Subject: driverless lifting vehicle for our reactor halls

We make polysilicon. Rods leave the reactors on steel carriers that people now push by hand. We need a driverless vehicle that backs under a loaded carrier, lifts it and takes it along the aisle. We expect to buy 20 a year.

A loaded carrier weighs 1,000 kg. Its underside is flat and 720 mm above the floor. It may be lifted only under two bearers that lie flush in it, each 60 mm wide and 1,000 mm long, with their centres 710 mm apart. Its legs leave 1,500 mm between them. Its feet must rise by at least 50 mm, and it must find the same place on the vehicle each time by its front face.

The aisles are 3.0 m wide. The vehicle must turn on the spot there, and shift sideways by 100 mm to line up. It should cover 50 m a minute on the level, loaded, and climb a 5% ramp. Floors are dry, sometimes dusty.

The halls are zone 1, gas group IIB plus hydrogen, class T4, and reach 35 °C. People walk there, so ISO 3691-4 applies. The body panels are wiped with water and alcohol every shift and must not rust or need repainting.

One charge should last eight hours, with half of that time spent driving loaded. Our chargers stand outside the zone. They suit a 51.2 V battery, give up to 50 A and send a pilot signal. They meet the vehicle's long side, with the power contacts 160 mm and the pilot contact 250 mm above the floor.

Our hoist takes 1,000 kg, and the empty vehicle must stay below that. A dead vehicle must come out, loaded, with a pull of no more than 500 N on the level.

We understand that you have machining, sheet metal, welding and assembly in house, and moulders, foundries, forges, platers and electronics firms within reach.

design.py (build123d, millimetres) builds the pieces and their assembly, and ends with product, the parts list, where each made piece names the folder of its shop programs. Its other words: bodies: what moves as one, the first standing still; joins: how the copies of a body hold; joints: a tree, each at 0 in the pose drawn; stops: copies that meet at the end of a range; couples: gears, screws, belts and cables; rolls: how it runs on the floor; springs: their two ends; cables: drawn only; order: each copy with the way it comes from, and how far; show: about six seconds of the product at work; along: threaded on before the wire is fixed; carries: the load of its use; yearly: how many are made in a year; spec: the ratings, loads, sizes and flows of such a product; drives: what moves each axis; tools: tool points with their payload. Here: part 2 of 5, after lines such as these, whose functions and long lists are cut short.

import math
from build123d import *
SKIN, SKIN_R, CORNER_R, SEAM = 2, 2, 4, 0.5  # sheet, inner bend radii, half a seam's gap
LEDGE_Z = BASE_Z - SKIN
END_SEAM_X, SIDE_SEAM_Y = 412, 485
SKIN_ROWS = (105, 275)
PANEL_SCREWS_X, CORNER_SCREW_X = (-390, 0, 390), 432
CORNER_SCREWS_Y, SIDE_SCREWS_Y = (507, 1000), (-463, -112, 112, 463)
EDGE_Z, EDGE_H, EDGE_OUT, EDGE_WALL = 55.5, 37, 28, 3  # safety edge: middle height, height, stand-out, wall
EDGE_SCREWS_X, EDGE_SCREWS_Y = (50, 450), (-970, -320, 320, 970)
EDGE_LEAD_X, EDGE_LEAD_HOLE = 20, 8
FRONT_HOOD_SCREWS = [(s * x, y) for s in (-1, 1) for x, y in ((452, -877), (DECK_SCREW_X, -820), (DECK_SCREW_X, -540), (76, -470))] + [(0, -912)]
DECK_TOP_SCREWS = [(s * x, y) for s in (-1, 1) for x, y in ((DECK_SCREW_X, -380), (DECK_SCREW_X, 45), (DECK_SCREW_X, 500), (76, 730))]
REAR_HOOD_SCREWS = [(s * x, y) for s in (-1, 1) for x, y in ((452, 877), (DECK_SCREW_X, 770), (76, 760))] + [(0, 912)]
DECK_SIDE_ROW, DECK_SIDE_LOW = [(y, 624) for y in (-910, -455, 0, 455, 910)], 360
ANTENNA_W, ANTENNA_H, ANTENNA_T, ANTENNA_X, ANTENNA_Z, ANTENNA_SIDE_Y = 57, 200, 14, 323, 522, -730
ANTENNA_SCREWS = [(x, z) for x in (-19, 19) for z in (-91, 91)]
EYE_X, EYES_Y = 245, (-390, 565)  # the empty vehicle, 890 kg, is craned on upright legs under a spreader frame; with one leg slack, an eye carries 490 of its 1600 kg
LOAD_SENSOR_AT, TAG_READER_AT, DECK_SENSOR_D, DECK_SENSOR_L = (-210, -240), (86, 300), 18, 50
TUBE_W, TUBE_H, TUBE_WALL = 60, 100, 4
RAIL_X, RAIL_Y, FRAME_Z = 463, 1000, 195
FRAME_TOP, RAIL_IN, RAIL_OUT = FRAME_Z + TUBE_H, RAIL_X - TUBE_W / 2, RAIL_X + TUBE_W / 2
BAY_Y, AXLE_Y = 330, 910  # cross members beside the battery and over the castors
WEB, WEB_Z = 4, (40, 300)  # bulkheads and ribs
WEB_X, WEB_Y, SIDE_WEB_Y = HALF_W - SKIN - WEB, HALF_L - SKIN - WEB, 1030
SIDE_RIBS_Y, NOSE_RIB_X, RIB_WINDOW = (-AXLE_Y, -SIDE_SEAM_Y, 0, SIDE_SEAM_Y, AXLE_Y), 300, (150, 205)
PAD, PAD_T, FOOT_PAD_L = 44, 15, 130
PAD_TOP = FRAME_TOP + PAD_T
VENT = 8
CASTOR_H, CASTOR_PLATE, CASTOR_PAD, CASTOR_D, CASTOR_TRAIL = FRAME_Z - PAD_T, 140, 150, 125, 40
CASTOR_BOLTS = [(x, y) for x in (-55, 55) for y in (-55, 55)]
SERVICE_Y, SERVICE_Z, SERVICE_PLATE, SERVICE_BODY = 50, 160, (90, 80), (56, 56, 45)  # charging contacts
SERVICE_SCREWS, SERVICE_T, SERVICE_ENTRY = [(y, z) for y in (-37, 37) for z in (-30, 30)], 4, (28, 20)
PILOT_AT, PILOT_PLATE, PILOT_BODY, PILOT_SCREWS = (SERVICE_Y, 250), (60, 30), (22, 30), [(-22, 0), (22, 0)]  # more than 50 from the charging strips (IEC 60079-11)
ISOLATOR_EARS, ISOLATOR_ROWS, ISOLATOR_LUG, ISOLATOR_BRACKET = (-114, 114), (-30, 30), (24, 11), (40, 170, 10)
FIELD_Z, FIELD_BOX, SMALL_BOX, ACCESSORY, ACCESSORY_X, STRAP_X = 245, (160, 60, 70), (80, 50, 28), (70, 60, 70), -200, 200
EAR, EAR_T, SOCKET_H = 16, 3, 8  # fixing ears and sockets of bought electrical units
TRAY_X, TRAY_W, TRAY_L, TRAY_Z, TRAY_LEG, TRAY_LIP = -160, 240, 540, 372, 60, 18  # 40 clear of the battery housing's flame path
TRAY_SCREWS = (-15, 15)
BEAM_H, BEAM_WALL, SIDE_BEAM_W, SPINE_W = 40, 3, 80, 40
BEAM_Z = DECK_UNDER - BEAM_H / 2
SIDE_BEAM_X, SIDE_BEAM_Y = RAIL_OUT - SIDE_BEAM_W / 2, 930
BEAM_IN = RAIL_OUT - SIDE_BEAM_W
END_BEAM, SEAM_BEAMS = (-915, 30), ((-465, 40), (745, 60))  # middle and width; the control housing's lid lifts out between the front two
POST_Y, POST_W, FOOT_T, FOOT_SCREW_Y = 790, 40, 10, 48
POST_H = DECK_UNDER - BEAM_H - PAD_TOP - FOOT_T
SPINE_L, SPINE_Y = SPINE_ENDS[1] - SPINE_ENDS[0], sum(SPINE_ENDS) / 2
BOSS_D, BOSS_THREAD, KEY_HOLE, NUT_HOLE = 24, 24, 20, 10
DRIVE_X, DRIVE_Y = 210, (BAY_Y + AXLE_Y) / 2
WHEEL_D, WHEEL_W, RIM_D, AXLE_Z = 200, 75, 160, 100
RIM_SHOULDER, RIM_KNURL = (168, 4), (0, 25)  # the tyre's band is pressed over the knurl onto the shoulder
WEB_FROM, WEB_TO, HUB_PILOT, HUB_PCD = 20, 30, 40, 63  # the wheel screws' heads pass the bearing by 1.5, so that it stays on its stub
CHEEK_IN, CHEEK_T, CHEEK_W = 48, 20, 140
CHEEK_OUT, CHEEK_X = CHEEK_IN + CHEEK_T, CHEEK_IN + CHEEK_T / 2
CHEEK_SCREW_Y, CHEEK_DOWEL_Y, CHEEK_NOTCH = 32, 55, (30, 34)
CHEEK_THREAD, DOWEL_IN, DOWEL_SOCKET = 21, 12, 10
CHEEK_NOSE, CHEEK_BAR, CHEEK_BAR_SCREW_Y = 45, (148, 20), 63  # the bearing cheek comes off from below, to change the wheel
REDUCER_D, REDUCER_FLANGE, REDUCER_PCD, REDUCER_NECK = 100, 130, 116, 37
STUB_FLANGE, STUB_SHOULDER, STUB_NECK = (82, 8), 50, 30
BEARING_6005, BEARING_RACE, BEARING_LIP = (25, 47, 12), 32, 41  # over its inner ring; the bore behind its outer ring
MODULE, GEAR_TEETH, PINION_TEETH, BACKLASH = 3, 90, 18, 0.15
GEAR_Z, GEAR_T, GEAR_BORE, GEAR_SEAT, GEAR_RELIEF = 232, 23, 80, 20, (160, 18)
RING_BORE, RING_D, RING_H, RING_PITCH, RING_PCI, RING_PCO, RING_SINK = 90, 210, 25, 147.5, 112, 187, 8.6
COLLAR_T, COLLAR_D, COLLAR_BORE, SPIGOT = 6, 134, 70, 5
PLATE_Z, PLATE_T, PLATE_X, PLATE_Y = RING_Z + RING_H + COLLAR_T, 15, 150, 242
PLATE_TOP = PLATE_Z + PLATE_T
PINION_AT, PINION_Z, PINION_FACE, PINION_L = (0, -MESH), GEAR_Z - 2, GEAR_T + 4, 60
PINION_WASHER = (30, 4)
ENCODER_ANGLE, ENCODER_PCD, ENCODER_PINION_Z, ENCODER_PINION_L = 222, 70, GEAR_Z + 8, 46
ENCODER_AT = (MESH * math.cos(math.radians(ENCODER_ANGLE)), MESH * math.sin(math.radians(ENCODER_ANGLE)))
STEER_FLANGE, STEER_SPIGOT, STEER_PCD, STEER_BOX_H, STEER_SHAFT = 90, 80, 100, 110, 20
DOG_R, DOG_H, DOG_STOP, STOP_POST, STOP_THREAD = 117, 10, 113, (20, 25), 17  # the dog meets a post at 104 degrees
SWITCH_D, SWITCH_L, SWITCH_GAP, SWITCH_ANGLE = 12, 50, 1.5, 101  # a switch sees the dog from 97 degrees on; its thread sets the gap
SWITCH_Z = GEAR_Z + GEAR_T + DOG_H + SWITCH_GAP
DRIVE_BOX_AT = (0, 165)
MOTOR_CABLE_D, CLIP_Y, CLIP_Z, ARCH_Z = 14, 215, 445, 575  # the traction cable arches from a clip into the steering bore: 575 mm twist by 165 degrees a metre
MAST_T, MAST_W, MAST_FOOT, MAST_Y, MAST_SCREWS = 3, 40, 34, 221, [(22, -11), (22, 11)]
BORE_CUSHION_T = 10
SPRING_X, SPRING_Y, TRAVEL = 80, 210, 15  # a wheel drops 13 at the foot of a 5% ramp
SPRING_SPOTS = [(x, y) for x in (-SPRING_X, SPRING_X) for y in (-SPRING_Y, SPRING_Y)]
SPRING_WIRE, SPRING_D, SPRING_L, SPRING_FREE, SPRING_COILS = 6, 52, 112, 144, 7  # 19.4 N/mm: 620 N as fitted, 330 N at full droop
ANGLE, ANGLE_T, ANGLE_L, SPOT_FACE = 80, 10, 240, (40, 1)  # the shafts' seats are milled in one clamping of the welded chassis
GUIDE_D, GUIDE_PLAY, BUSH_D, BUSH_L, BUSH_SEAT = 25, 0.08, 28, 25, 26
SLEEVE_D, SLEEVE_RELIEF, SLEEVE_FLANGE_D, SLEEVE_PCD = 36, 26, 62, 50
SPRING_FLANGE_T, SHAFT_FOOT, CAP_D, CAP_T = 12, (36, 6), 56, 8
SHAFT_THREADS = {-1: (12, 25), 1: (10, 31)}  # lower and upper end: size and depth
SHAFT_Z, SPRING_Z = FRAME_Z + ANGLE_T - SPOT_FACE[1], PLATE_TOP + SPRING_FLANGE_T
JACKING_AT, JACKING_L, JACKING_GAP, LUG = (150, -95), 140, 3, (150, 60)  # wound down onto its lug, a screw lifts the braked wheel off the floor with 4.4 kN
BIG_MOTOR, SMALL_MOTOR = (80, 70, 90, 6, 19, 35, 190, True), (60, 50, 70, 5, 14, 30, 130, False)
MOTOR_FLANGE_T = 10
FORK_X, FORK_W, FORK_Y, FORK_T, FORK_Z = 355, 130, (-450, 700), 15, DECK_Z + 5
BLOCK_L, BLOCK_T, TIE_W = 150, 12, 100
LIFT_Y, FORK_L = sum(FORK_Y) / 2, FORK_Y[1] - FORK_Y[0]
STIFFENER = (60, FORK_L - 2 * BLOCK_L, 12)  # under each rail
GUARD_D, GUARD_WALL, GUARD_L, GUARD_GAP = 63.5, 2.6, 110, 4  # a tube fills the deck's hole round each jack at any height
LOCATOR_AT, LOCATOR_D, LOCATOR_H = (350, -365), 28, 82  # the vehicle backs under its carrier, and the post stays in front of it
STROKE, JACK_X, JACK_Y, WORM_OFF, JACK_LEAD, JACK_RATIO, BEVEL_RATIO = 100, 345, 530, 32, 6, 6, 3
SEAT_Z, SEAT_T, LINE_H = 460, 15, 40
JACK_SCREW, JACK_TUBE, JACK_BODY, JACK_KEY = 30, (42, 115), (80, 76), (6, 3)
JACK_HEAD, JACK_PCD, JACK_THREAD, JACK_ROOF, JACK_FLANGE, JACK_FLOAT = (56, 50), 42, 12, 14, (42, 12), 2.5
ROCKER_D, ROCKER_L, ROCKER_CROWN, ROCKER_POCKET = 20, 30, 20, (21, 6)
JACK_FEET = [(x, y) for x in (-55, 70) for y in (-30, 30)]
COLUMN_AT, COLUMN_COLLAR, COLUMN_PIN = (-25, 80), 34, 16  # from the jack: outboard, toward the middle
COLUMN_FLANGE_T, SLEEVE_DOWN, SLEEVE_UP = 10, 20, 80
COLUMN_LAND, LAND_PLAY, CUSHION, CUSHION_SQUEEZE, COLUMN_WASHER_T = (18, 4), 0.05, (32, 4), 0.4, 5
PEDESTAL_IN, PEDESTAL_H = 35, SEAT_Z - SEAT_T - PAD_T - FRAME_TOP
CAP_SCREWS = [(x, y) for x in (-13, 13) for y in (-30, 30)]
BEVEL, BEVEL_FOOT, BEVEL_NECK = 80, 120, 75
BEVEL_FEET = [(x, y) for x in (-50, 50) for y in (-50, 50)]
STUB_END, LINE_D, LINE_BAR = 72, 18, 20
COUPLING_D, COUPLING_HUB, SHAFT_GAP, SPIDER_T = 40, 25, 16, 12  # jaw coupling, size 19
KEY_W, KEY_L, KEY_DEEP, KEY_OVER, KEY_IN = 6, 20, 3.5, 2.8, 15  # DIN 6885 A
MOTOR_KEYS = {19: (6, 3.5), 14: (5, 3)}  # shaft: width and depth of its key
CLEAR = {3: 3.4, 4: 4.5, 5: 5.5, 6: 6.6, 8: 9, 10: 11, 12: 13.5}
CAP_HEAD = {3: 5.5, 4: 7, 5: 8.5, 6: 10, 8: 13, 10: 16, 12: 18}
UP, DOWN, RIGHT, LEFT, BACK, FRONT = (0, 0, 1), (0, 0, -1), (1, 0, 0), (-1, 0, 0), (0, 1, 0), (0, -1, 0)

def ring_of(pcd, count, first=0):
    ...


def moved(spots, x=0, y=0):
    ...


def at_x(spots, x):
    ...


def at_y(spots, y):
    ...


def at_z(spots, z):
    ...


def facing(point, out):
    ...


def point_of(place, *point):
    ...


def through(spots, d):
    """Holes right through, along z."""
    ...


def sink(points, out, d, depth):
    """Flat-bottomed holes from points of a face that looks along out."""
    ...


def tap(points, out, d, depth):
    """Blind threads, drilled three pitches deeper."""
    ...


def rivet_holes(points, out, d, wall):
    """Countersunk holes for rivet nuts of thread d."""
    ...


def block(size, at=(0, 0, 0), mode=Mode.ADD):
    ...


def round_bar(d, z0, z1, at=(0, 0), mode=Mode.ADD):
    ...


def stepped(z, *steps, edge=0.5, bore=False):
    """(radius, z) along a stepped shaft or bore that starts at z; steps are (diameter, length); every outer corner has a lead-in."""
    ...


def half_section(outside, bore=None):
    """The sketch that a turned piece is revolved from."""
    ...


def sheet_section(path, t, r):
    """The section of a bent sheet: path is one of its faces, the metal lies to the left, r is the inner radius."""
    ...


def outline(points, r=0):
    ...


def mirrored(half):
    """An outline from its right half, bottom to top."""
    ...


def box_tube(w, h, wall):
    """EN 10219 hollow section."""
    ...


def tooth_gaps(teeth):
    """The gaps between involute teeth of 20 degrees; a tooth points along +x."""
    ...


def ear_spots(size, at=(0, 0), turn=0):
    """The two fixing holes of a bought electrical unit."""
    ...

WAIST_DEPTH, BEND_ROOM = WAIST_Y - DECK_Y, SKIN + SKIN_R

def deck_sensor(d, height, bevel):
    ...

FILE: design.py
def make_load_sensor():
    with BuildPart() as sensor:
        add(deck_sensor(45, 9, 3))
        sink([(0, 0, 9)], UP, 28, 2)
    return sensor.part


def make_tag_reader():
    with BuildPart() as reader:
        add(deck_sensor(57, 4, 1))
        round_bar(38, 4, 25)
        fillet(reader.edges().group_by(Axis.Z)[-1], 16)  # its dome
    return reader.part


def make_deck_sensor_nut():
    with BuildPart() as nut:
        with BuildSketch():
            RegularPolygon(12, 6, major_radius=False, rotation=30)
            Circle(DECK_SENSOR_D / 2, mode=Mode.SUBTRACT)
        extrude(amount=4)
    return nut.part


# ================================================================ lifting fixture (welded, black)
BLOCK_JACK = (JACK_X - FORK_X, BLOCK_L / 2 - (FORK_L / 2 - JACK_Y))  # the jack under a rear right block
BLOCK_SCREWS = moved(ring_of(JACK_PCD, 4, 45), *BLOCK_JACK)
BLOCK_COLUMN = (BLOCK_JACK[0] + COLUMN_AT[0], BLOCK_JACK[1] - COLUMN_AT[1])
BLOCK_Y = (FORK_L - BLOCK_L) / 2
BLOCK_POST = (LOCATOR_AT[0] - FORK_X, LIFT_Y - LOCATOR_AT[1] - BLOCK_Y)


def make_lifting_block():
    with BuildPart() as pad:
        Box(FORK_W, BLOCK_L, BLOCK_T)
        through(BLOCK_SCREWS, CLEAR[6])
        through([BLOCK_COLUMN], COLUMN_LAND[0])
        through([BLOCK_POST], CLEAR[12])  # room for the tip of the post's stud
    return pad.part


def make_rail_stiffener():
    with BuildPart() as bar:
        Box(*STIFFENER)
    return bar.part


def make_jack_guard():
    with BuildPart() as tube:
        round_bar(GUARD_D, -GUARD_L, 0)
        through([(0, 0)], GUARD_D - 2 * GUARD_WALL)
    return tube.part


def lifting_rail(post):
    with BuildPart() as rail:
        block((FORK_W, FORK_L, FORK_T))
        for end in (-1, 1):  # wells for the screw heads
            through([(x, end * (y + BLOCK_Y)) for x, y in BLOCK_SCREWS], CAP_HEAD[6] + 5)
            through([(BLOCK_COLUMN[0], end * (BLOCK_COLUMN[1] + BLOCK_Y))], CUSHION[0] + 4)
        if post:
            through([(LOCATOR_AT[0] - FORK_X, LOCATOR_AT[1] - LIFT_Y)], 12)
    return rail.part


def make_right_lifting_rail():
    return lifting_rail(True)


def make_left_lifting_rail():
    return lifting_rail(False)


def make_tie_bar():
    with BuildPart() as bar:
        block((2 * FORK_X - FORK_W, TIE_W, FORK_T))
    return bar.part


LOCATOR_STUD, LOCATOR_BAND, LOCATOR_RELIEF = 18, (62, 8, 25), (-3, 3, 9.5)  # band and relief: height, width, diameter
TOMMY_D, TOMMY_Z = 6, 40  # a bar tightens the post
LOCATOR_OUTSIDE = stepped(-LOCATOR_STUD, (12, LOCATOR_STUD), (LOCATOR_D, LOCATOR_H), edge=1)


def make_locating_post():
    with BuildPart() as post:
        revolve(half_section(LOCATOR_OUTSIDE))
        for z, width, d, outer in ((*LOCATOR_BAND, LOCATOR_D), (*LOCATOR_RELIEF, 12)):  # the band, and the thread's relief
            with BuildSketch(Plane.XY.offset(z)):
                Circle(outer / 2 + 1)
                Circle(d / 2, mode=Mode.SUBTRACT)
            extrude(amount=width, mode=Mode.SUBTRACT)
        sink([(LOCATOR_D / 2, 0, TOMMY_Z)], RIGHT, TOMMY_D, LOCATOR_D)
    return post.part


# ================================================================ welded chassis
CROSS_L = 2 * RAIL_IN


def make_main_rail():
    with BuildPart() as rail:
        extrude(Plane.XZ * box_tube(TUBE_W, TUBE_H, TUBE_WALL), RAIL_Y, both=True)
    return rail.part


def make_bay_cross_member():
    with BuildPart() as member:
        extrude(Plane.YZ * box_tube(TUBE_W, TUBE_H, TUBE_WALL), CROSS_L / 2, both=True)
        sink([(TRAY_X + x, 0, TUBE_H / 2) for x in TRAY_SCREWS], UP, 4, TUBE_WALL)
        sink([(0, 0, -TUBE_H / 2)], DOWN, VENT, TUBE_WALL)
    return member.part


def field_ears(size, x):
    """Fixing holes of a box on the face of an end cross member."""
    return [(x + s * (size[0] + EAR) / 2, FIELD_Z) for s in (-1, 1)]


STRAP_AT = (STRAP_X, FIELD_Z - 20)


def make_end_cross_member():
    with BuildPart() as member:
        extrude(Plane.YZ * box_tube(TUBE_W, TUBE_H, TUBE_WALL), CROSS_L / 2, both=True)
        spots = moved([*field_ears(FIELD_BOX, 0), *field_ears(ACCESSORY, ACCESSORY_X), STRAP_AT], y=-FRAME_Z - TUBE_H / 2)
        sink(at_y(spots, -TUBE_W / 2), FRONT, 4, TUBE_WALL)
        sink([(0, 0, -TUBE_H / 2)], DOWN, VENT, TUBE_WALL)
    return member.part


def bulkhead(half, windows, skins, m4):
    with BuildPart() as web:
        with BuildSketch():
            with Locations((0, sum(WEB_Z) / 2)):
                RectangleRounded(2 * half, WEB_Z[1] - WEB_Z[0], 3)
            for a, b in windows:
                with Locations(*[(s * (a + b) / 2, sum(WEB_Z) / 2) for s in (-1, 1)]):
                    RectangleRounded(b - a, 170, 25, mode=Mode.SUBTRACT)
        extrude(amount=WEB)
        rivet_holes(at_z(skins, WEB), UP, 6, WEB)
        through(m4, 4)
    return web.part


END_NUTS = [(x, z) for x in (*PANEL_SCREWS_X, -CORNER_SCREW_X, CORNER_SCREW_X) for z in SKIN_ROWS]
SIDE_NUTS = [(y, z) for y in (*SIDE_SCREWS_Y, *CORNER_SCREWS_Y, *(-y for y in CORNER_SCREWS_Y)) for z in SKIN_ROWS]


def make_end_bulkhead():
    with BuildPart() as web:
        add(bulkhead(RAIL_OUT, [(30, NOSE_RIB_X - 30)], END_NUTS, [(s * x, EDGE_Z) for x in EDGE_SCREWS_X for s in (-1, 1)]))
        through([(EDGE_LEAD_X, EDGE_Z)], EDGE_LEAD_HOLE)
    return web.part


def make_side_bulkhead():
    service = moved(SERVICE_SCREWS, SERVICE_Y, SERVICE_Z) + moved(PILOT_SCREWS, *PILOT_AT)
    with BuildPart() as web:
        add(bulkhead(SIDE_WEB_Y, [(135, SIDE_SEAM_Y - 50), (SIDE_SEAM_Y + 50, AXLE_Y - 30)], SIDE_NUTS, [(y, EDGE_Z) for y in EDGE_SCREWS_Y] + service))
        with BuildSketch():
            with Locations((SERVICE_Y, SERVICE_Z)):
                RectangleRounded(SERVICE_BODY[0] + 2, SERVICE_BODY[1] + 2, 3)
        extrude(amount=WEB, mode=Mode.SUBTRACT)
        through([PILOT_AT], PILOT_BODY[0] + 2)
    return web.part


def make_side_rib():
    reach = WEB_X - RAIL_OUT
    with BuildPart() as rib:
        extrude(outline([(0, FRAME_Z + 12), (65, FRAME_Z + 12), (reach - 15, WEB_Z[0] + 30), (reach, WEB_Z[0] + 30), (reach, LEDGE_Z), (0, LEDGE_Z)]), WEB / 2, both=True)
        through([(reach - 50, FRAME_Z + 50)], 50)
    return rib.part


def make_nose_rib():
    reach = WEB_Y - AXLE_Y - TUBE_W / 2
    with BuildPart() as rib:
        extrude(outline([(0, FRAME_Z + 5), (reach - 40, WEB_Z[0] + 30), (reach, WEB_Z[0] + 30), (reach, WEB_Z[1]), (reach - PAD, WEB_Z[1]), (0, FRAME_TOP - 5)]), WEB / 2, both=True)
        through([RIB_WINDOW], 110)  # cable way
    return rib.part


def pad(size, spots, d, t=PAD_T):
    with BuildPart() as plate:
        with BuildSketch():
            RectangleRounded(*size, 5)
        extrude(amount=t)
        if spots:
            through(spots, d)
    return plate.part


FOOT_SCREWS = [(0, s * FOOT_SCREW_Y) for s in (-1, 1)]


def make_castor_pad():
    return pad((CASTOR_PAD, CASTOR_PAD), CASTOR_BOLTS, 12)


def make_housing_pad():
    return pad((PAD, PAD), [(0, 0)], 12)


def make_post_pad():
    return pad((PAD, FOOT_PAD_L), FOOT_SCREWS, 10)


def make_jacking_lug():
    return pad(LUG, [], 0)


def make_isolator_bracket():
    return pad(ISOLATOR_BRACKET[:2], [(0, SERVICE_Z - FRAME_Z + z) for z in ISOLATOR_ROWS], 8, ISOLATOR_BRACKET[2])


def make_pedestal_cap():
    return pad((TUBE_W, TUBE_H), CAP_SCREWS, 8)


def make_pedestal():
    with BuildPart() as pedestal:
        extrude(box_tube(TUBE_W, TUBE_H, TUBE_WALL), PEDESTAL_H)
        sink([(TUBE_W / 2, 0, PEDESTAL_H / 2)], RIGHT, VENT, TUBE_WALL)
    return pedestal.part


BRACKET_REACH = DRIVE_Y - BAY_Y - TUBE_W / 2  # from a wheel to the cross members' faces
BRACKET_SEATS = [(s * SPRING_X, BRACKET_REACH - SPRING_Y) for s in (-1, 1)]


def make_spring_bracket():
    with BuildPart() as bracket:
        extrude(Plane.YZ * outline([(0, 0), (ANGLE, 0), (ANGLE, ANGLE_T), (ANGLE_T, ANGLE_T), (ANGLE_T, ANGLE), (0, ANGLE)]), ANGLE_L / 2, both=True)
        through(BRACKET_SEATS, CLEAR[12])
        sink(at_z(BRACKET_SEATS, ANGLE_T), UP, *SPOT_FACE)
    return bracket.part


TRAY_H, TRAY_WALL_Y, TRAY_NOTCH = TRAY_Z - FRAME_TOP, TRAY_L / 2, BEND_ROOM + SKIN


def make_cable_tray():
    hat = [(BAY_Y + 16, SKIN), (TRAY_WALL_Y, SKIN), (TRAY_WALL_Y, TRAY_H), (-TRAY_WALL_Y, TRAY_H), (-TRAY_WALL_Y, SKIN), (-BAY_Y - 16, SKIN)]
    trough = [(-TRAY_W / 2, TRAY_H + TRAY_LIP), (-TRAY_W / 2, TRAY_H - SKIN), (TRAY_W / 2, TRAY_H - SKIN), (TRAY_W / 2, TRAY_H + TRAY_LIP)]
    with BuildPart() as tray:
        extrude(Plane.YZ * sheet_section(hat, SKIN, SKIN_R), TRAY_W / 2 - TRAY_NOTCH, both=True)  # the cables leave over a bend at each end
        for s in (-1, 1):  # beside the legs only a lip is left
            block((TRAY_W, 2 * TRAY_L, TRAY_H - TRAY_LIP), (s * (TRAY_W + TRAY_LEG) / 2, 0, 0), Mode.SUBTRACT)
        extrude(Plane.XZ * sheet_section(trough, SKIN, SKIN_R), TRAY_L / 2 - TRAY_NOTCH, both=True)
        through([(x, s * BAY_Y) for x in TRAY_SCREWS for s in (-1, 1)], CLEAR[4])
        through([(x, y) for x in range(-100, 101, 40) for y in (-200, 0, 200)], 10)  # for cable ties
    return tray.part


# ================================================================ deck frame
def beam(plane, width, length, top_screws):
    with BuildPart() as tube:
        extrude(plane * box_tube(width, BEAM_H, BEAM_WALL), length / 2, both=True)
        if top_screws:
            rivet_holes(at_z(top_screws, BEAM_H / 2), UP, 5, BEAM_WALL)
    return tube.part


DECK_SCREWS = FRONT_HOOD_SCREWS + DECK_TOP_SCREWS + REAR_HOOD_SCREWS


def deck_side_beam(hand):
    with BuildPart() as tube:
        add(beam(Plane.XZ, SIDE_BEAM_W, 2 * SIDE_BEAM_Y, [(x - hand * SIDE_BEAM_X, y) for x, y in DECK_SCREWS if hand * x > BEAM_IN]))
        rivet_holes(at_x(moved(DECK_SIDE_ROW, y=-BEAM_Z), hand * SIDE_BEAM_W / 2), (hand, 0, 0), 5, BEAM_WALL)
        through([(hand * (RAIL_X - SIDE_BEAM_X), s * POST_Y + y) for s in (-1, 1) for _, y in FOOT_SCREWS], KEY_HOLE)  # a key reaches the foot screws
        if hand > 0:  # room for the antenna's upper nuts
            sink(at_x(moved([(y, z) for y, z in ANTENNA_SCREWS if z > 0], ANTENNA_SIDE_Y, ANTENNA_Z - BEAM_Z), SIDE_BEAM_W / 2), RIGHT, NUT_HOLE, 2 * BEAM_WALL)
    return tube.part


def make_right_deck_beam():
    return deck_side_beam(1)


def make_left_deck_beam():
    return deck_side_beam(-1)


def screws_over(middle, width):
    return [(x, y) for x, y in DECK_SCREWS if abs(x) < BEAM_IN and abs(y - middle) < width / 2]


def deck_cross_beam(middle, width):
    with BuildPart() as tube:
        add(beam(Plane.YZ, width, 2 * BEAM_IN, moved(screws_over(middle, width), y=-middle)))
        sink([(0, 0, -BEAM_H / 2)], DOWN, VENT, BEAM_WALL)
    return tube.part


def make_deck_end_beam():
    return deck_cross_beam(*END_BEAM)


def make_front_seam_beam():
    return deck_cross_beam(*SEAM_BEAMS[0])


def make_rear_seam_beam():
    return deck_cross_beam(*SEAM_BEAMS[1])


def make_deck_spine():
    with BuildPart() as tube:
        add(beam(Plane.XZ, SPINE_W, SPINE_L, []))
        through([(0, y - SPINE_Y) for y in EYES_Y], BOSS_D)
        sink([(0, 0, -BEAM_H / 2)], DOWN, VENT, BEAM_WALL)
    return tube.part


BOSS_OUTSIDE = stepped(-BEAM_H - 10, (BOSS_D + 8, 10), (BOSS_D - 0.2, BEAM_H))


def make_eye_boss():
    with BuildPart() as boss:
        revolve(half_section(BOSS_OUTSIDE))
        tap([(0, 0, 0)], UP, 12, BOSS_THREAD)
    return boss.part


def make_deck_post():
    with BuildPart() as post:
        extrude(box_tube(POST_W, TUBE_W, BEAM_WALL), POST_H)
        rivet_holes([(POST_W / 2, 0, DECK_SIDE_LOW - PAD_TOP - FOOT_T)], RIGHT, 5, BEAM_WALL)
        sink([(-POST_W / 2, 0, POST_H / 2)], LEFT, VENT, BEAM_WALL)
    return post.part


def make_post_foot():
    return pad((TUBE_W, FOOT_PAD_L), FOOT_SCREWS, CLEAR[10], FOOT_T)


# ================================================================ castor, bought
CASTOR_AXLE = (0, CASTOR_TRAIL, CASTOR_D / 2 - CASTOR_H)


def make_castor_plate():
    with BuildPart() as plate:
        with BuildSketch():
            RectangleRounded(CASTOR_PLATE, CASTOR_PLATE, 10)
        extrude(amount=-10)
        revolve(half_section([(45, -22), (45, -18), (20, -18), (20, -10)]))  # inner race
        through(CASTOR_BOLTS, CLEAR[12])
    return plate.part


def make_castor_fork():
    with BuildPart() as fork:
        revolve(half_section([(55, -34), (55, -10.1)], [(0, -34), (0, -22.1), (45.1, -22.1), (45.1, -17.9), (20.1, -17.9), (20.1, -10.1)]))
        with BuildSketch(Plane.YZ):
            Polygon((-40, -34), (CASTOR_TRAIL - 22, CASTOR_AXLE[2] - 12), (CASTOR_TRAIL + 25, CASTOR_AXLE[2]), (50, -34), align=None)
            with Locations(CASTOR_AXLE[1:]):
                Circle(26)
                Circle(12.55, mode=Mode.SUBTRACT)
        extrude(amount=12, both=True)
    return fork.part


def make_castor_wheels():
    with BuildPart() as wheels:
        revolve(half_section(stepped(-44, (100, 30), (40, 1.9), (25, 24.2), (40, 1.9), (100, 30))))
    return wheels.part


def make_castor_tread():
    with BuildPart() as tread:
        revolve(half_section(stepped(-14.5, (CASTOR_D, 29), edge=2), [(50, -14.5), (50, 14.5)]))
    return tread.part


# ================================================================ flameproof servo motors, bought (flange at z = 0, shaft along +z)
def motor_holes(size):
    return ring_of(size[2], 4, 45)


def motor_gland(size):
    return (0, size[0] / 2 + 14, -size[6] + 95)


def motor_case(size):
    square, spigot, _, screw, shaft, _, length, _ = size
    with BuildPart() as case:
        with BuildSketch():
            RectangleRounded(square, square, 5)
        extrude(amount=-MOTOR_FLANGE_T)
        revolve(half_section(stepped(-length, (square - 2, length - 1), (spigot - 0.04, 4))))
        block((square / 2, 36, 60), (0, square / 2 + 10, 15 - length))  # terminal box
        round_bar(24, 75 - length, motor_gland(size)[2], motor_gland(size)[:2])
        round_bar(square - 12, 8 - length, -16, mode=Mode.SUBTRACT)
        round_bar(shaft + 0.1, -16, 3, mode=Mode.SUBTRACT)
        through(motor_holes(size), CLEAR[screw])
    return case.part


def motor_stack(size):
    """Where the winding ends, from the flange."""
    return -size[6] + (75 if size[7] else 38)


def motor_stator(size):
    with BuildPart() as stator:
        round_bar(size[0] - 12, motor_stack(size), -22)
        through([(0, 0)], size[0] / 2 + 1)
    return stator.part


def motor_rotor(size):
    square, _, _, _, shaft, out, length, brake = size
    with BuildPart() as rotor:
        back = motor_stack(size) + 4
        revolve(half_section(stepped(12 - length, (10, back + length - 12), (square / 2, -26 - back), (shaft + 6, 9.9), (shaft, 16.1 + out))))
        if brake:
            round_bar(square - 24, back - 24, back - 20)  # brake disc
        width, deep = MOTOR_KEYS[shaft]
        with BuildSketch(Plane.YZ.offset(shaft / 2 - deep)):
            with Locations((0, out - KEY_L / 2 - 3)):
                SlotOverall(KEY_L, width - 0.02, rotation=90)
        extrude(amount=width)
    return rotor.part


def motor_encoder(size):
    with BuildPart() as encoder:
        round_bar(36, 8 - size[6], 30 - size[6])
        through([(0, 0)], 10.1)
    return encoder.part


def make_big_motor_case():
    return motor_case(BIG_MOTOR)


def make_big_motor_stator():
    return motor_stator(BIG_MOTOR)


def make_big_motor_rotor():
    return motor_rotor(BIG_MOTOR)


def make_big_motor_encoder():
    return motor_encoder(BIG_MOTOR)


def make_big_motor_brake():
    front = motor_stack(BIG_MOTOR) - 10
    with BuildPart() as brake:
        round_bar(BIG_MOTOR[0] - 12, front - 32, front)
        round_bar(BIG_MOTOR[0] - 22, front - 10.2, front - 5.8, mode=Mode.SUBTRACT)
        through([(0, 0)], 12)
    return brake.part


def make_small_motor_case():
    return motor_case(SMALL_MOTOR)


def make_small_motor_stator():
    return motor_stator(SMALL_MOTOR)


def make_small_motor_rotor():
    return motor_rotor(SMALL_MOTOR)


def make_small_motor_encoder():
    return motor_encoder(SMALL_MOTOR)


def motor_seat(size, point, out):
    """The recess and threads of a gearbox's motor flange."""
    sink([point], out, size[1], 3.5)
    sink([point_of(facing(point, out), *spot) for spot in motor_holes(size)], out, size[3], 14)


def motor_socket(size, z, way, hand=1):
    """The keyed bore of a gearbox's input, from z along way; the keyway lies toward hand times x."""
    shaft, depth = size[4], size[5] - 3
    width, deep = MOTOR_KEYS[shaft]
    reach = shaft / 2 - deep + width + 0.3
    sink([(0, 0, z)], (0, 0, -way), shaft + 0.02, depth)
    block((reach, width, depth), (hand * reach / 2, 0, min(z, z + way * depth)), Mode.SUBTRACT)


# ================================================================ wheel and fork (their z lies along the axle)
REDUCER_FACE = CHEEK_OUT + WEB_FROM  # from the reducer's seat to its output flange
HUB_SCREWS, REDUCER_SCREWS = ring_of(HUB_PCD, 6), ring_of(REDUCER_PCD, 6)


def make_hub_reducer_housing():
    with BuildPart() as housing:
        revolve(half_section(stepped(-10, (REDUCER_FLANGE, 10), (REDUCER_D - 0.04, REDUCER_FACE - 8))))
        block((BIG_MOTOR[0], BIG_MOTOR[0], REDUCER_NECK - 10), (0, 0, -REDUCER_NECK))
        revolve(half_section([(15.1, -REDUCER_NECK), (15.1, 4), (40.1, 4), (40.1, 54.9), (45.1, 54.9), (45.1, 67.1), (40.1, 67.1), (40.1, REDUCER_FACE)]), mode=Mode.SUBTRACT)
        motor_seat(BIG_MOTOR, (0, 0, -REDUCER_NECK), DOWN)
        through(REDUCER_SCREWS, CLEAR[8])
    return housing.part


def make_hub_reducer_input():
    with BuildPart() as sun:
        revolve(half_section(stepped(4 - REDUCER_NECK, (30, REDUCER_NECK + 0.1), (44, 11.8), (16, 18))))
        motor_socket(BIG_MOTOR, 4 - REDUCER_NECK, 1)
    return sun.part


def make_hub_reducer_output():
    with BuildPart() as carrier:
        revolve(half_section(stepped(16, (80, 39), (90, 12), (80, REDUCER_FACE - 67), (HUB_PILOT - 0.03, SPIGOT))))
        sink([(0, 0, 16)], DOWN, 17, 19)
        sink(at_z(HUB_SCREWS, REDUCER_FACE), UP, 8, 16)
    return carrier.part

HUB_OUTSIDE = stepped(-WHEEL_W / 2, (RIM_D + 0.09, WHEEL_W), RIM_SHOULDER, edge=1)
HUB_BORE = stepped(-WHEEL_W / 2, (RIM_D - 24, WHEEL_W / 2 + WEB_FROM), (HUB_PILOT, WEB_TO - WEB_FROM), (RIM_D - 24, WHEEL_W / 2 + RIM_SHOULDER[1] - WEB_TO), bore=True)


def make_wheel_hub():
    with BuildPart() as hub:
        revolve(half_section(HUB_OUTSIDE, HUB_BORE))
        through(HUB_SCREWS, CLEAR[8])
    return hub.part


def make_tyre_band():
    with BuildPart() as band:
        round_bar(RIM_D + 10, -WHEEL_W / 2, WHEEL_W / 2)
        through([(0, 0)], RIM_D)
    return band.part


def make_tyre():
    with BuildPart() as tyre:
        round_bar(WHEEL_D, -WHEEL_W / 2, WHEEL_W / 2)
        fillet(tyre.edges().filter_by(GeomType.CIRCLE), 5)
        through([(0, 0)], RIM_D + 10)
    return tyre.part


STUB_OUTSIDE = stepped(WEB_TO - 4, (HUB_PILOT - 0.03, 4), STUB_FLANGE, (STUB_NECK, STUB_SHOULDER - WEB_TO - STUB_FLANGE[1]), (BEARING_6005[0] + 0.015, BEARING_6005[2]))


def make_stub_axle():
    with BuildPart() as stub:
        revolve(half_section(STUB_OUTSIDE))
        through(HUB_SCREWS, CLEAR[8])
    return stub.part


def make_wheel_bearing_inner():
    with BuildPart() as ring:
        revolve(half_section(stepped(0, (BEARING_RACE, BEARING_6005[2]), edge=0.1), stepped(0, (BEARING_6005[0], BEARING_6005[2]), bore=True)))
    return ring.part


def make_wheel_bearing_outer():
    with BuildPart() as ring:
        revolve(half_section(stepped(0, BEARING_6005[1:], edge=0.3), [(BEARING_RACE / 2 + 0.2, z) for z in (0, BEARING_6005[2])]))
    return ring.part


CHEEK_TOP = GEAR_Z - AXLE_Z


def cheek(half):
    """A fork cheek about the axle, from the right half of its outline; z = 0 is its inner face."""
    with BuildPart() as plate:
        with BuildSketch():
            Circle(half[0][0])
            Polygon(*mirrored(half), align=None)
        extrude(amount=CHEEK_T)
    return plate.part


def cable_notch():
    """Where the motor cable passes the cheek."""
    with BuildSketch() as notch:
        with Locations((0, CHEEK_TOP)):
            Rectangle(*CHEEK_NOTCH, align=(Align.CENTER, Align.MAX))
        fillet(notch.vertices().group_by(Axis.Y)[0], 10)
    return notch.sketch


def make_motor_cheek():
    with BuildPart() as plate:
        add(cheek([(CHEEK_W / 2, 0), (CHEEK_W / 2, CHEEK_TOP)]))
        through([(0, 0)], REDUCER_D)
        through(REDUCER_SCREWS, 8)
        tap([(s * CHEEK_SCREW_Y, CHEEK_TOP, CHEEK_T / 2) for s in (-1, 1)], BACK, 10, CHEEK_THREAD)
        sink([(s * CHEEK_DOWEL_Y, CHEEK_TOP, CHEEK_T / 2) for s in (-1, 1)], BACK, 8, DOWEL_IN)
        extrude(cable_notch(), CHEEK_T, mode=Mode.SUBTRACT)
    return plate.part


def make_cable_cushion():
    """It grips the motor cable, and keeps it off the tyre; a slit lets it over the cable."""
    centre = CHEEK_TOP - CHEEK_NOTCH[1] / 2
    with BuildPart() as cushion:
        extrude(cable_notch(), CHEEK_T)
        through([(0, centre)], MOTOR_CABLE_D)
        block((1, CHEEK_NOTCH[1], CHEEK_T), (0, CHEEK_TOP, 0), Mode.SUBTRACT)
    return cushion.part


def make_bore_cushion():
    """It shuts the steering gear's bore, and carries the cable's lower bend; the cable's free end is threaded through it."""
    with BuildPart() as cushion:
        with BuildSketch():
            Circle(GEAR_BORE / 2 - 0.1)
            with Locations((-3, 0)):
                SlotOverall(MOTOR_CABLE_D + 5, MOTOR_CABLE_D, mode=Mode.SUBTRACT)
        extrude(amount=BORE_CUSHION_T)
    return cushion.part


BEARING_BORE, BEARING_SEAT = BEARING_6005[1], STUB_SHOULDER - CHEEK_IN + BEARING_6005[2]  # H7: the standing outer ring slides in


def make_bearing_cheek():
    x, under = CHEEK_BAR[0] / 2, CHEEK_TOP - CHEEK_BAR[1]
    with BuildPart() as plate:
        add(cheek([(CHEEK_NOSE, 0), (CHEEK_NOSE, under - 8), (CHEEK_NOSE + 8, under), (x, under), (x, CHEEK_TOP)]))
        sink([(0, 0, 0)], DOWN, BEARING_BORE, BEARING_SEAT)
        through([(0, 0)], BEARING_LIP)
        sink([(s * CHEEK_BAR_SCREW_Y, CHEEK_TOP, CHEEK_T / 2) for s in (-1, 1)], BACK, CLEAR[10], CHEEK_BAR[1])
    return plate.part


def make_dowel():
    with BuildPart() as pin:
        revolve(half_section(stepped(0, (8, 20), edge=0.6)))
    return pin.part


# ================================================================ steering
RING_OUTER_SCREWS, RING_INNER_SCREWS = ring_of(RING_PCO, 12), ring_of(RING_PCI, 12)
CHEEK_SCREWS = [(-CHEEK_X, s * CHEEK_SCREW_Y) for s in (-1, 1)]
CHEEK_DOWELS = [(-CHEEK_X, s * CHEEK_DOWEL_Y) for s in (-1, 1)]
CHEEK_BAR_SCREWS = [(CHEEK_X, s * CHEEK_BAR_SCREW_Y) for s in (-1, 1)]
CHEEK_HEAD_D, CHEEK_HEAD_Z = 18, 7
GEAR_OUTSIDE = stepped(0, (MODULE * (GEAR_TEETH + 2), GEAR_T))
GEAR_INSIDE = stepped(0, (GEAR_BORE, GEAR_RELIEF[1]), (GEAR_RELIEF[0], GEAR_SEAT - GEAR_RELIEF[1]), (RING_D, GEAR_T - GEAR_SEAT), bore=True)


def make_steering_gear():
    with BuildPart() as gear:
        revolve(half_section(GEAR_OUTSIDE, GEAR_INSIDE))
        through(RING_OUTER_SCREWS, 8)
        through(CHEEK_SCREWS, CLEAR[10])
        sink(at_z(CHEEK_SCREWS, GEAR_RELIEF[1]), UP, CHEEK_HEAD_D, GEAR_RELIEF[1] - CHEEK_HEAD_Z)
        sink(at_z(CHEEK_DOWELS, 0), DOWN, 8, DOWEL_SOCKET)
        through([(0, DOG_R), *CHEEK_BAR_SCREWS], 10)
        extrude(tooth_gaps(GEAR_TEETH), GEAR_T, dir=UP, mode=Mode.SUBTRACT)
    return gear.part


def keyway(bore, z0, z1):
    """A hub's keyway toward +x."""
    block((bore / 2 + KEY_OVER, KEY_W, z1 - z0), ((bore / 2 + KEY_OVER) / 2, 0, z0), Mode.SUBTRACT)


PINION_OUTSIDE = stepped(0, (MODULE * (PINION_TEETH + 2), PINION_FACE), (38, PINION_L - PINION_FACE))
PINION_BORE = stepped(0, (STEER_SHAFT, PINION_L), bore=True)


def make_steering_pinion():
    with BuildPart() as pinion:
        revolve(half_section(PINION_OUTSIDE, PINION_BORE))
        extrude(tooth_gaps(PINION_TEETH), PINION_FACE, dir=UP, mode=Mode.SUBTRACT)
        keyway(STEER_SHAFT, 0, PINION_L)
    return pinion.part


ENCODER_SHAFT, ENCODER_FACE, ENCODER_HUB, ENCODER_PIN_Z = 10, 14, 30, 36
SPRING_PIN_D, SPRING_PIN_L, SPRING_PIN_WALL, SPRING_PIN_CHAMFER, SPRING_PIN_SLOT = 3, 24, 0.6, 0.6, 0.36  # ISO 8752; it grips in the steel shaft, and carries the pinion by its ends
ENCODER_PINION_OUTSIDE = stepped(0, (MODULE * (PINION_TEETH + 2), ENCODER_FACE), (ENCODER_HUB, ENCODER_PINION_L - ENCODER_FACE))
ENCODER_PINION_BORE = stepped(0, (ENCODER_SHAFT, ENCODER_PINION_L), bore=True)


def make_encoder_pinion():
    with BuildPart() as pinion:
        revolve(half_section(ENCODER_PINION_OUTSIDE, ENCODER_PINION_BORE))
        extrude(tooth_gaps(PINION_TEETH), ENCODER_FACE, dir=UP, mode=Mode.SUBTRACT)
        sink([(ENCODER_HUB / 2, 0, ENCODER_PIN_Z)], RIGHT, SPRING_PIN_D, ENCODER_HUB)
    return pinion.part


def make_spring_pin():
    with BuildPart() as pin:
        with Locations((0, 0, -SPRING_PIN_L / 2)):
            Cylinder(SPRING_PIN_D / 2, SPRING_PIN_L)
            chamfer(pin.edges().filter_by(GeomType.CIRCLE), SPRING_PIN_CHAMFER, 0.5 * SPRING_PIN_WALL)
            Cylinder(SPRING_PIN_D / 2 - SPRING_PIN_WALL, SPRING_PIN_L, mode=Mode.SUBTRACT)
        block((SPRING_PIN_SLOT, SPRING_PIN_D, SPRING_PIN_L), (0, -SPRING_PIN_D / 2, -SPRING_PIN_L), Mode.SUBTRACT)
    return pin.part


def make_slewing_ring_outer():
    p, h, c = RING_PITCH / 2 + 0.25, 7.07, RING_H / 2
    with BuildPart() as ring:
        revolve(half_section(stepped(0, (RING_D, RING_H), edge=1.25), [(p, 0), (p, c - h), (p + h, c), (p, c + h), (p, RING_H)]))
        through(RING_OUTER_SCREWS, CLEAR[8])
        sink(at_z(RING_OUTER_SCREWS, RING_H), UP, 14, RING_SINK)
    return ring.part


def make_slewing_ring_inner():
    p, h, c = RING_PITCH / 2, 7.07, RING_H / 2
    with BuildPart() as ring:
        revolve(half_section([(p - 0.25, 0), (p - 0.25, c - h), (p, c - h), (p + h, c), (p, c + h), (p - 0.25, c + h), (p - 0.25, RING_H)], stepped(0, (RING_BORE, RING_H), edge=1.25, bore=True)))
        through(RING_INNER_SCREWS, 8)
    return ring.part


COLLAR_OUTSIDE = stepped(-SPIGOT, (RING_BORE - 0.03, SPIGOT), (COLLAR_D, COLLAR_T), (RING_BORE - 0.03, SPIGOT))
COLLAR_INSIDE = stepped(-SPIGOT, (COLLAR_BORE, COLLAR_T + 2 * SPIGOT), edge=2, bore=True)


def make_ring_collar():
    with BuildPart() as collar:
        revolve(half_section(COLLAR_OUTSIDE, COLLAR_INSIDE))
        through(RING_INNER_SCREWS, CLEAR[8])
    return collar.part


def beside_dog(angle):
    return [(s * DOG_R * math.sin(math.radians(angle)), DOG_R * math.cos(math.radians(angle))) for s in (-1, 1)]


STEER_SCREWS, ENCODER_SCREWS = moved(ring_of(STEER_PCD, 4, 45), *PINION_AT), moved(ring_of(ENCODER_PCD, 3, ENCODER_ANGLE + 60), *ENCODER_AT)
DRIVE_BOX_SCREWS = ear_spots(SMALL_BOX[1::-1], DRIVE_BOX_AT, 90)
ENCODER_SPIGOT = 36
SLEEVE_SCREWS = ring_of(SLEEVE_PCD, 4, 45)
SPRING_SLEEVE_SCREWS = [spot for at in SPRING_SPOTS for spot in moved(SLEEVE_SCREWS, *at)]

P_CLIP_W, P_CLIP_T, P_CLIP_LINER, P_CLIP_WIDE = 12, 0.8, 1.5, 14.4  # band; rubber under it, and width over that
P_CLIP_BEND, P_CLIP_HOLE, P_CLIP_HX, P_CLIP_END = 1.5, 5.3, 14, 20  # inner radius of the upper leg; its hole; screw and end from the cable's axis
P_CLIP_RUN, P_CLIP_ARC, P_CLIP_LEGS = 6.5, 292, 1.8  # the rubber's straight and arc; both legs together
MAST_X = MOTOR_CABLE_D / 2 + P_CLIP_LINER + P_CLIP_T


def make_p_clip_band():
    r, b, upper = MAST_X - P_CLIP_T / 2, P_CLIP_BEND + P_CLIP_T / 2, P_CLIP_LEGS - P_CLIP_T / 2
    fall = math.degrees(math.asin((MAST_X - upper - b) / (r + b)))
    knee = (r + b) * math.cos(math.radians(fall))
    with BuildPart() as band:
        with BuildLine(Plane.XZ) as path:
            Line((P_CLIP_END, P_CLIP_T / 2), (0, P_CLIP_T / 2))
            CenterArc((0, MAST_X), r, -90, -270 - fall)
            CenterArc((knee, upper + b), b, 180 - fall, 90 + fall)
            Line((knee, upper), (P_CLIP_END, upper))
        with BuildSketch(Plane((P_CLIP_END, 0, P_CLIP_T / 2), x_dir=BACK, z_dir=LEFT)):
            Rectangle(P_CLIP_W, P_CLIP_T)
        sweep(path=path.line)
        through([(P_CLIP_HX, 0)], P_CLIP_HOLE)
        fillet(band.edges().filter_by(Axis.Z).group_by(Axis.X)[-1], 0.4 * P_CLIP_W)
    return band.part


def make_p_clip_liner():
    with BuildPart() as liner:
        with BuildSketch(Plane.YZ) as channel:  # it grips the band's edges
            with Locations((0, P_CLIP_LINER / 2)):
                Rectangle(P_CLIP_WIDE, 2 * P_CLIP_T + P_CLIP_LINER)
            with Locations((0, P_CLIP_T / 2)):
                Rectangle(P_CLIP_W + 0.1, P_CLIP_T + 0.1, mode=Mode.SUBTRACT)
            with Locations((0, -0.5)):
                Rectangle(P_CLIP_W - 4, 1.2, mode=Mode.SUBTRACT)
        extrude(amount=P_CLIP_RUN)
        revolve(channel.sketch, axis=Axis((0, 0, MAST_X), BACK), revolution_arc=P_CLIP_ARC)
        split(bisect_by=Plane.XY)  # the screw presses its lips flat
    return liner.part


def make_cable_mast():
    height = CLIP_Z - PLATE_TOP
    with BuildPart() as mast:
        extrude(Plane.XZ * sheet_section([(0, height + 14), (0, 0), (MAST_FOOT, 0)], MAST_T, MAST_T), MAST_W / 2, both=True)
        fillet(mast.edges().filter_by(Axis.X).group_by(Axis.Z)[-1], 5)
        sink([(0, CLIP_Y + P_CLIP_HX - MAST_Y, height)], LEFT, 5, MAST_T)
        through(MAST_SCREWS, CLEAR[5])
    return mast.part


def make_drive_plate():
    lobe, wing = SPRING_X + 34, PLATE_X + 18
    with BuildPart() as plate:
        extrude(outline(mirrored([(lobe, -PLATE_Y), (lobe, -175), (wing, -145), (wing, -80), (PLATE_X - 12, 30), (lobe - 14, 110), (lobe, 170), (lobe, PLATE_Y)]), 15), PLATE_T)
        through([(0, 0)], RING_BORE)
        through([PINION_AT], STEER_SPIGOT)
        through([ENCODER_AT], ENCODER_SPIGOT)
        through(SPRING_SPOTS, SLEEVE_D)
        through(SPRING_SLEEVE_SCREWS, CLEAR[6])
        through([JACKING_AT], 12)
        through(moved(MAST_SCREWS, MAST_X, MAST_Y), 5)
        through(RING_INNER_SCREWS, CLEAR[8])
        through(beside_dog(DOG_STOP), CLEAR[10])
        through(STEER_SCREWS, 6)
        through(ENCODER_SCREWS + DRIVE_BOX_SCREWS, 4)
        through(beside_dog(SWITCH_ANGLE), SWITCH_D)
    return plate.part


STOP_POST_OUTSIDE = stepped(-STOP_POST[1], STOP_POST)


def make_steering_stop():
    with BuildPart() as post:
        revolve(half_section(STOP_POST_OUTSIDE))
        tap([(0, 0, 0)], UP, 10, STOP_THREAD)
    return post.part


STEER_SHOULDER = PINION_Z + PINION_L - PLATE_TOP  # the shaft's shoulder, from the reducer's seat
STEER_END = STEER_SHOULDER - PINION_L + 1


def make_steering_reducer_housing():
    with BuildPart() as housing:
        with BuildSketch():
            RectangleRounded(STEER_FLANGE, STEER_FLANGE, 6)
        extrude(amount=10)
        revolve(half_section(stepped(-3, (STEER_SPIGOT - 0.04, STEER_BOX_H + 3))))
        revolve(half_section([(12.6, -3), (12.6, 19.9), (32, 19.9), (32, 70), (12.1, 70), (12.1, STEER_BOX_H)]), mode=Mode.SUBTRACT)
        motor_seat(SMALL_MOTOR, (0, 0, STEER_BOX_H), UP)
        through(ring_of(STEER_PCD, 4, 45), CLEAR[6])
    return housing.part


def make_steering_reducer_input():
    with BuildPart() as sun:
        revolve(half_section(stepped(40, (14, 21), (40, 8.9), (24, STEER_BOX_H - 73.9))))
        motor_socket(SMALL_MOTOR, STEER_BOX_H - 4, -1, -1)
    return sun.part


def shaft_key(d, z):
    """The sketch of a key on a shaft along z, seen from +x."""
    with BuildSketch(Plane.YZ.offset(d / 2 - KEY_DEEP)) as key:
        with Locations((0, z)):
            SlotOverall(KEY_L, KEY_W - 0.02, rotation=90)
    return key.sketch


def make_steering_reducer_output():
    with BuildPart() as carrier:
        revolve(half_section(stepped(STEER_END, (STEER_SHAFT - 0.02, PINION_L - 1), (25, 20 - STEER_SHOULDER), (62, 40))))
        extrude(shaft_key(STEER_SHAFT, STEER_END + KEY_IN), KEY_W)
        sink([(0, 0, 60)], UP, 15, 20.5)
        sink([(0, 0, STEER_END)], DOWN, 6, 17)
    return carrier.part


def make_pinion_washer():
    with BuildPart() as washer:
        round_bar(PINION_WASHER[0], 0, PINION_WASHER[1])
        through([(0, 0)], CLEAR[6])
    return washer.part


ENCODER_H, ENCODER_END = 45, -30  # 58 mm clamping flange: spigot 36 x 10, shaft 10 x 20


def make_steering_encoder():
    with BuildPart() as case:
        revolve(half_section(stepped(-10, (ENCODER_SPIGOT - 0.05, 10), (ENCODER_PCD + 12, 4), (58, ENCODER_H - 4))))
        revolve(half_section([(5.05, -10), (5.05, 9.9), (20.1, 9.9), (20.1, 14.1)]), mode=Mode.SUBTRACT)
        through(ring_of(ENCODER_PCD, 3, ENCODER_ANGLE + 60), CLEAR[4])
    return case.part


def make_steering_encoder_shaft():
    with BuildPart() as shaft:
        revolve(half_section(stepped(ENCODER_END, (ENCODER_SHAFT - 0.02, 10 - ENCODER_END), (40, 4))))
        sink([(ENCODER_SHAFT / 2, 0, ENCODER_PINION_Z + ENCODER_PIN_Z - PLATE_TOP)], RIGHT, SPRING_PIN_D, ENCODER_SHAFT)
    return shaft.part


def proximity_switch(length, nut):
    """Its sensing face lies at z = 0."""
    with BuildPart() as switch:
        revolve(half_section(stepped(0, (SWITCH_D, length))))
        with BuildSketch(Plane.XY.offset(nut)):
            RegularPolygon(8.5, 6, major_radius=False)
        extrude(amount=4)
    return switch.part


def make_steering_switch():
    return proximity_switch(SWITCH_L, PLATE_TOP - SWITCH_Z)


# ================================================================ suspension
# The bushes of a sleeve lie 155 apart: the tyre's pull costs 0.4 times itself in friction, and a braking wheel keeps 2.5 of its 3 kN.
CAP_Z = SPRING_Z + SPRING_L
SPRING_SHAFT_L = CAP_Z - SHAFT_Z
SPRING_SHAFT_OUTSIDE = stepped(0, SHAFT_FOOT, (GUIDE_D - GUIDE_PLAY, SPRING_SHAFT_L - SHAFT_FOOT[1]))
SPRING_SLEEVE = (PLATE_TOP - SHAFT_Z - SHAFT_FOOT[1] - TRAVEL, SPRING_FLANGE_T, CAP_Z - TRAVEL - PLATE_TOP)  # its ends are the stops
COLUMN_SLEEVE = (SLEEVE_DOWN, COLUMN_FLANGE_T, SLEEVE_UP)


def sleeve_profiles(down, flange, up):
    """Outside and bore of a guide sleeve; z = 0 is the underside of its flange."""
    return (stepped(-down, (SLEEVE_D - 0.03, down), (SLEEVE_FLANGE_D, flange), (SLEEVE_D, up - flange)),
            stepped(-down, (BUSH_D, BUSH_SEAT), (SLEEVE_RELIEF, down + up - 2 * BUSH_SEAT), (BUSH_D, BUSH_SEAT), edge=0.4, bore=True))


def guide_sleeve(size, holes):
    with BuildPart() as sleeve:
        revolve(half_section(*sleeve_profiles(*size)))
        through(SLEEVE_SCREWS, holes)
    return sleeve.part


def make_spring_sleeve():
    return guide_sleeve(SPRING_SLEEVE, 6)


def make_wrapped_bush():
    with BuildPart() as bush:
        revolve(half_section(stepped(0, (BUSH_D, BUSH_L), edge=0.4), stepped(0, (GUIDE_D, BUSH_L), edge=0.3, bore=True)))
        block((0.3, BUSH_D, BUSH_L), (0, -BUSH_D / 2, 0), Mode.SUBTRACT)  # its joint
    return bush.part


def make_spring_shaft():
    with BuildPart() as shaft:
        revolve(half_section(SPRING_SHAFT_OUTSIDE))
        tap([(0, 0, 0)], DOWN, *SHAFT_THREADS[-1])
        tap([(0, 0, SPRING_SHAFT_L)], UP, *SHAFT_THREADS[1])
    return shaft.part


def make_spring_cap():
    with BuildPart() as cap:
        round_bar(CAP_D, 0, CAP_T)
        through([(0, 0)], CLEAR[10])
    return cap.part


def make_suspension_spring():
    with BuildPart() as spring:
        round_bar(SPRING_D, 0, SPRING_L)
        through([(0, 0)], SPRING_D - 2 * SPRING_WIRE)
    return spring.part


# ================================================================ lift drive
JACK_TOP = FORK_Z - SEAT_Z
ROCKER_Z = JACK_TOP - JACK_ROOF + ROCKER_POCKET[1] - ROCKER_L
JACK_FLANGE_Z = ROCKER_Z + ROCKER_POCKET[1] - JACK_FLANGE[1]
ALONG_Y = Plane((0, 0, 0), x_dir=UP, z_dir=BACK).location  # turns a shaft along z, with its keys toward +x, to lie along y with its keys up


def make_jack_housing():
    with BuildPart() as housing:
        block((145, 84, 12), (7.5, 0, 0))
        revolve(half_section(stepped(-JACK_TUBE[1], JACK_TUBE, JACK_BODY, (52, 90 - JACK_BODY[1]), edge=1)))
        with Locations(Pos(WORM_OFF, 0, LINE_H) * ALONG_Y):
            Cylinder(24, 84)
            Cylinder(LINE_D / 2 + 0.05, 84, mode=Mode.SUBTRACT)
            with Locations((0, 0, -31), (0, 0, 31)):
                Cylinder(13.1, 10.2, mode=Mode.SUBTRACT)  # worm bearings
        revolve(half_section([(18, 4 - JACK_TUBE[1]), (18, 11.9), (22.7, 11.9), (22.7, 68.1), (JACK_SCREW / 2 + 0.05, 68.1), (JACK_SCREW / 2 + 0.05, 90)]), mode=Mode.SUBTRACT)
        block((2 * JACK_KEY[1], JACK_KEY[0] - 0.06, 20), (-JACK_SCREW / 2, 0, 69))  # a key keeps the screw from turning
        through(JACK_FEET, CLEAR[8])
    return housing.part


def make_jack_wheel():
    with BuildPart() as wheel:
        round_bar(45.2, 12, 68)
        through([(0, 0)], JACK_SCREW + 0.1)
    return wheel.part


def make_jack_screw():
    with BuildPart() as screw:
        revolve(half_section(stepped(-STROKE - 5, (JACK_SCREW, JACK_FLANGE_Z + STROKE + 5), JACK_FLANGE, edge=1)))
        sink([(0, 0, JACK_FLANGE_Z + JACK_FLANGE[1])], UP, *ROCKER_POCKET)
        block((2 * JACK_KEY[1] + 0.4, JACK_KEY[0], 2 * STROKE), (-JACK_SCREW / 2, 0, -STROKE - 5), Mode.SUBTRACT)  # keyway
    return screw.part


def make_jack_rocker():
    with BuildPart() as rocker:
        round_bar(ROCKER_D, -1, ROCKER_L + 1)
        for z in (ROCKER_CROWN, ROCKER_L - ROCKER_CROWN):
            with Locations((0, 0, z)):
                Sphere(ROCKER_CROWN, mode=Mode.INTERSECT)
    return rocker.part


def make_jack_head():
    bottom, ceiling = JACK_TOP - JACK_HEAD[1], JACK_TOP - JACK_ROOF
    with BuildPart() as head:
        revolve(half_section(stepped(bottom, JACK_HEAD, edge=1)))
        round_bar(JACK_SCREW + 2 * JACK_FLOAT, bottom, ceiling, mode=Mode.SUBTRACT)
        round_bar(JACK_FLANGE[0] + 2 * JACK_FLOAT, JACK_FLANGE_Z - 0.5, ceiling, mode=Mode.SUBTRACT)
        sink([(0, 0, ceiling)], DOWN, *ROCKER_POCKET)
        sink(at_z(ring_of(JACK_PCD, 4, 45), JACK_TOP), UP, 6, JACK_THREAD)
    return head.part


def keyed_ends(*ends):
    for end in ends:
        extrude(shaft_key(LINE_D, end * (STUB_END - KEY_IN)), KEY_W)


def make_jack_worm():
    with BuildPart() as worm:
        revolve(half_section(stepped(-41, (LINE_D - 0.02, 5), (26, 10), (LINE_D, 52), (26, 10), (LINE_D - 0.02, STUB_END - 36))))
        keyed_ends(1)
    return worm.part


def bevel_housing(motor):
    """The through shaft lies along y, the input comes from -x."""
    with BuildPart() as housing:
        block((BEVEL_FOOT, BEVEL_FOOT, 8))
        block((BEVEL, BEVEL, BEVEL))
        if motor:
            block((BEVEL_NECK, BEVEL, BEVEL), (-BEVEL_NECK / 2, 0, 0))
            motor_seat(BIG_MOTOR, (-BEVEL_NECK, 0, LINE_H), LEFT)
            sink([(-BEVEL_NECK, 0, LINE_H)], LEFT, 36.2, BEVEL_NECK - 59.9)  # input bearing
        block((60.2, 60.2, 60), (0, 0, 10), Mode.SUBTRACT)
        sink([(0, BEVEL / 2, LINE_H)], BACK, LINE_D + 0.1, BEVEL)
        sink([(-BEVEL_NECK, 0, LINE_H)], LEFT, 30.1 if motor else LINE_D + 0.1, BEVEL_NECK)
        through(BEVEL_FEET, CLEAR[8])
    return housing.part


def bevel_shaft(wheel):
    r = LINE_D / 2 - 0.01
    with BuildPart() as shaft:
        revolve(half_section([(r - 0.5, -STUB_END), (r, 0.5 - STUB_END), (r, -30), (12, -30), (12, -26), (r, -26), (r, wheel[0][1]), *wheel, (wheel[1][0], 27), (12, 27), (12, 30), (r, 30), (r, STUB_END - 0.5), (r - 0.5, STUB_END)]))
        keyed_ends(-1, 1)
    return shaft.part


def make_corner_gearbox_housing():
    return bevel_housing(False)


def make_corner_gearbox_shaft():
    return bevel_shaft([(15, 15.5), (24, 24.5)])


def make_corner_gearbox_input():
    r = LINE_D / 2 - 0.01
    with BuildPart() as shaft:
        revolve(half_section([(15, 15.5), (24, 24.5), (24, 27), (12, 27), (12, 30), (r, 30), (r, STUB_END - 0.5), (r - 0.5, STUB_END)]))
        keyed_ends(1)
    return shaft.part


def make_centre_gearbox_housing():
    return bevel_housing(True)


def make_centre_gearbox_shaft():
    return bevel_shaft([(18, 6.5), (26, 9.2)])


def make_centre_gearbox_input():
    with BuildPart() as shaft:
        revolve(half_section([(6, 18), (9, 27), (18, 27), (18, 30), (15, 30), (15, 60), (18, 60), (18, BEVEL_NECK - 4)]))
        motor_socket(BIG_MOTOR, BEVEL_NECK - 4, -1)
    return shaft.part


def lift_shaft_outside(length):
    seat = COUPLING_HUB + 1
    return stepped(-length / 2, (LINE_D - 0.02, seat), (LINE_BAR, length - 2 * seat), (LINE_D - 0.02, seat), edge=0.4)
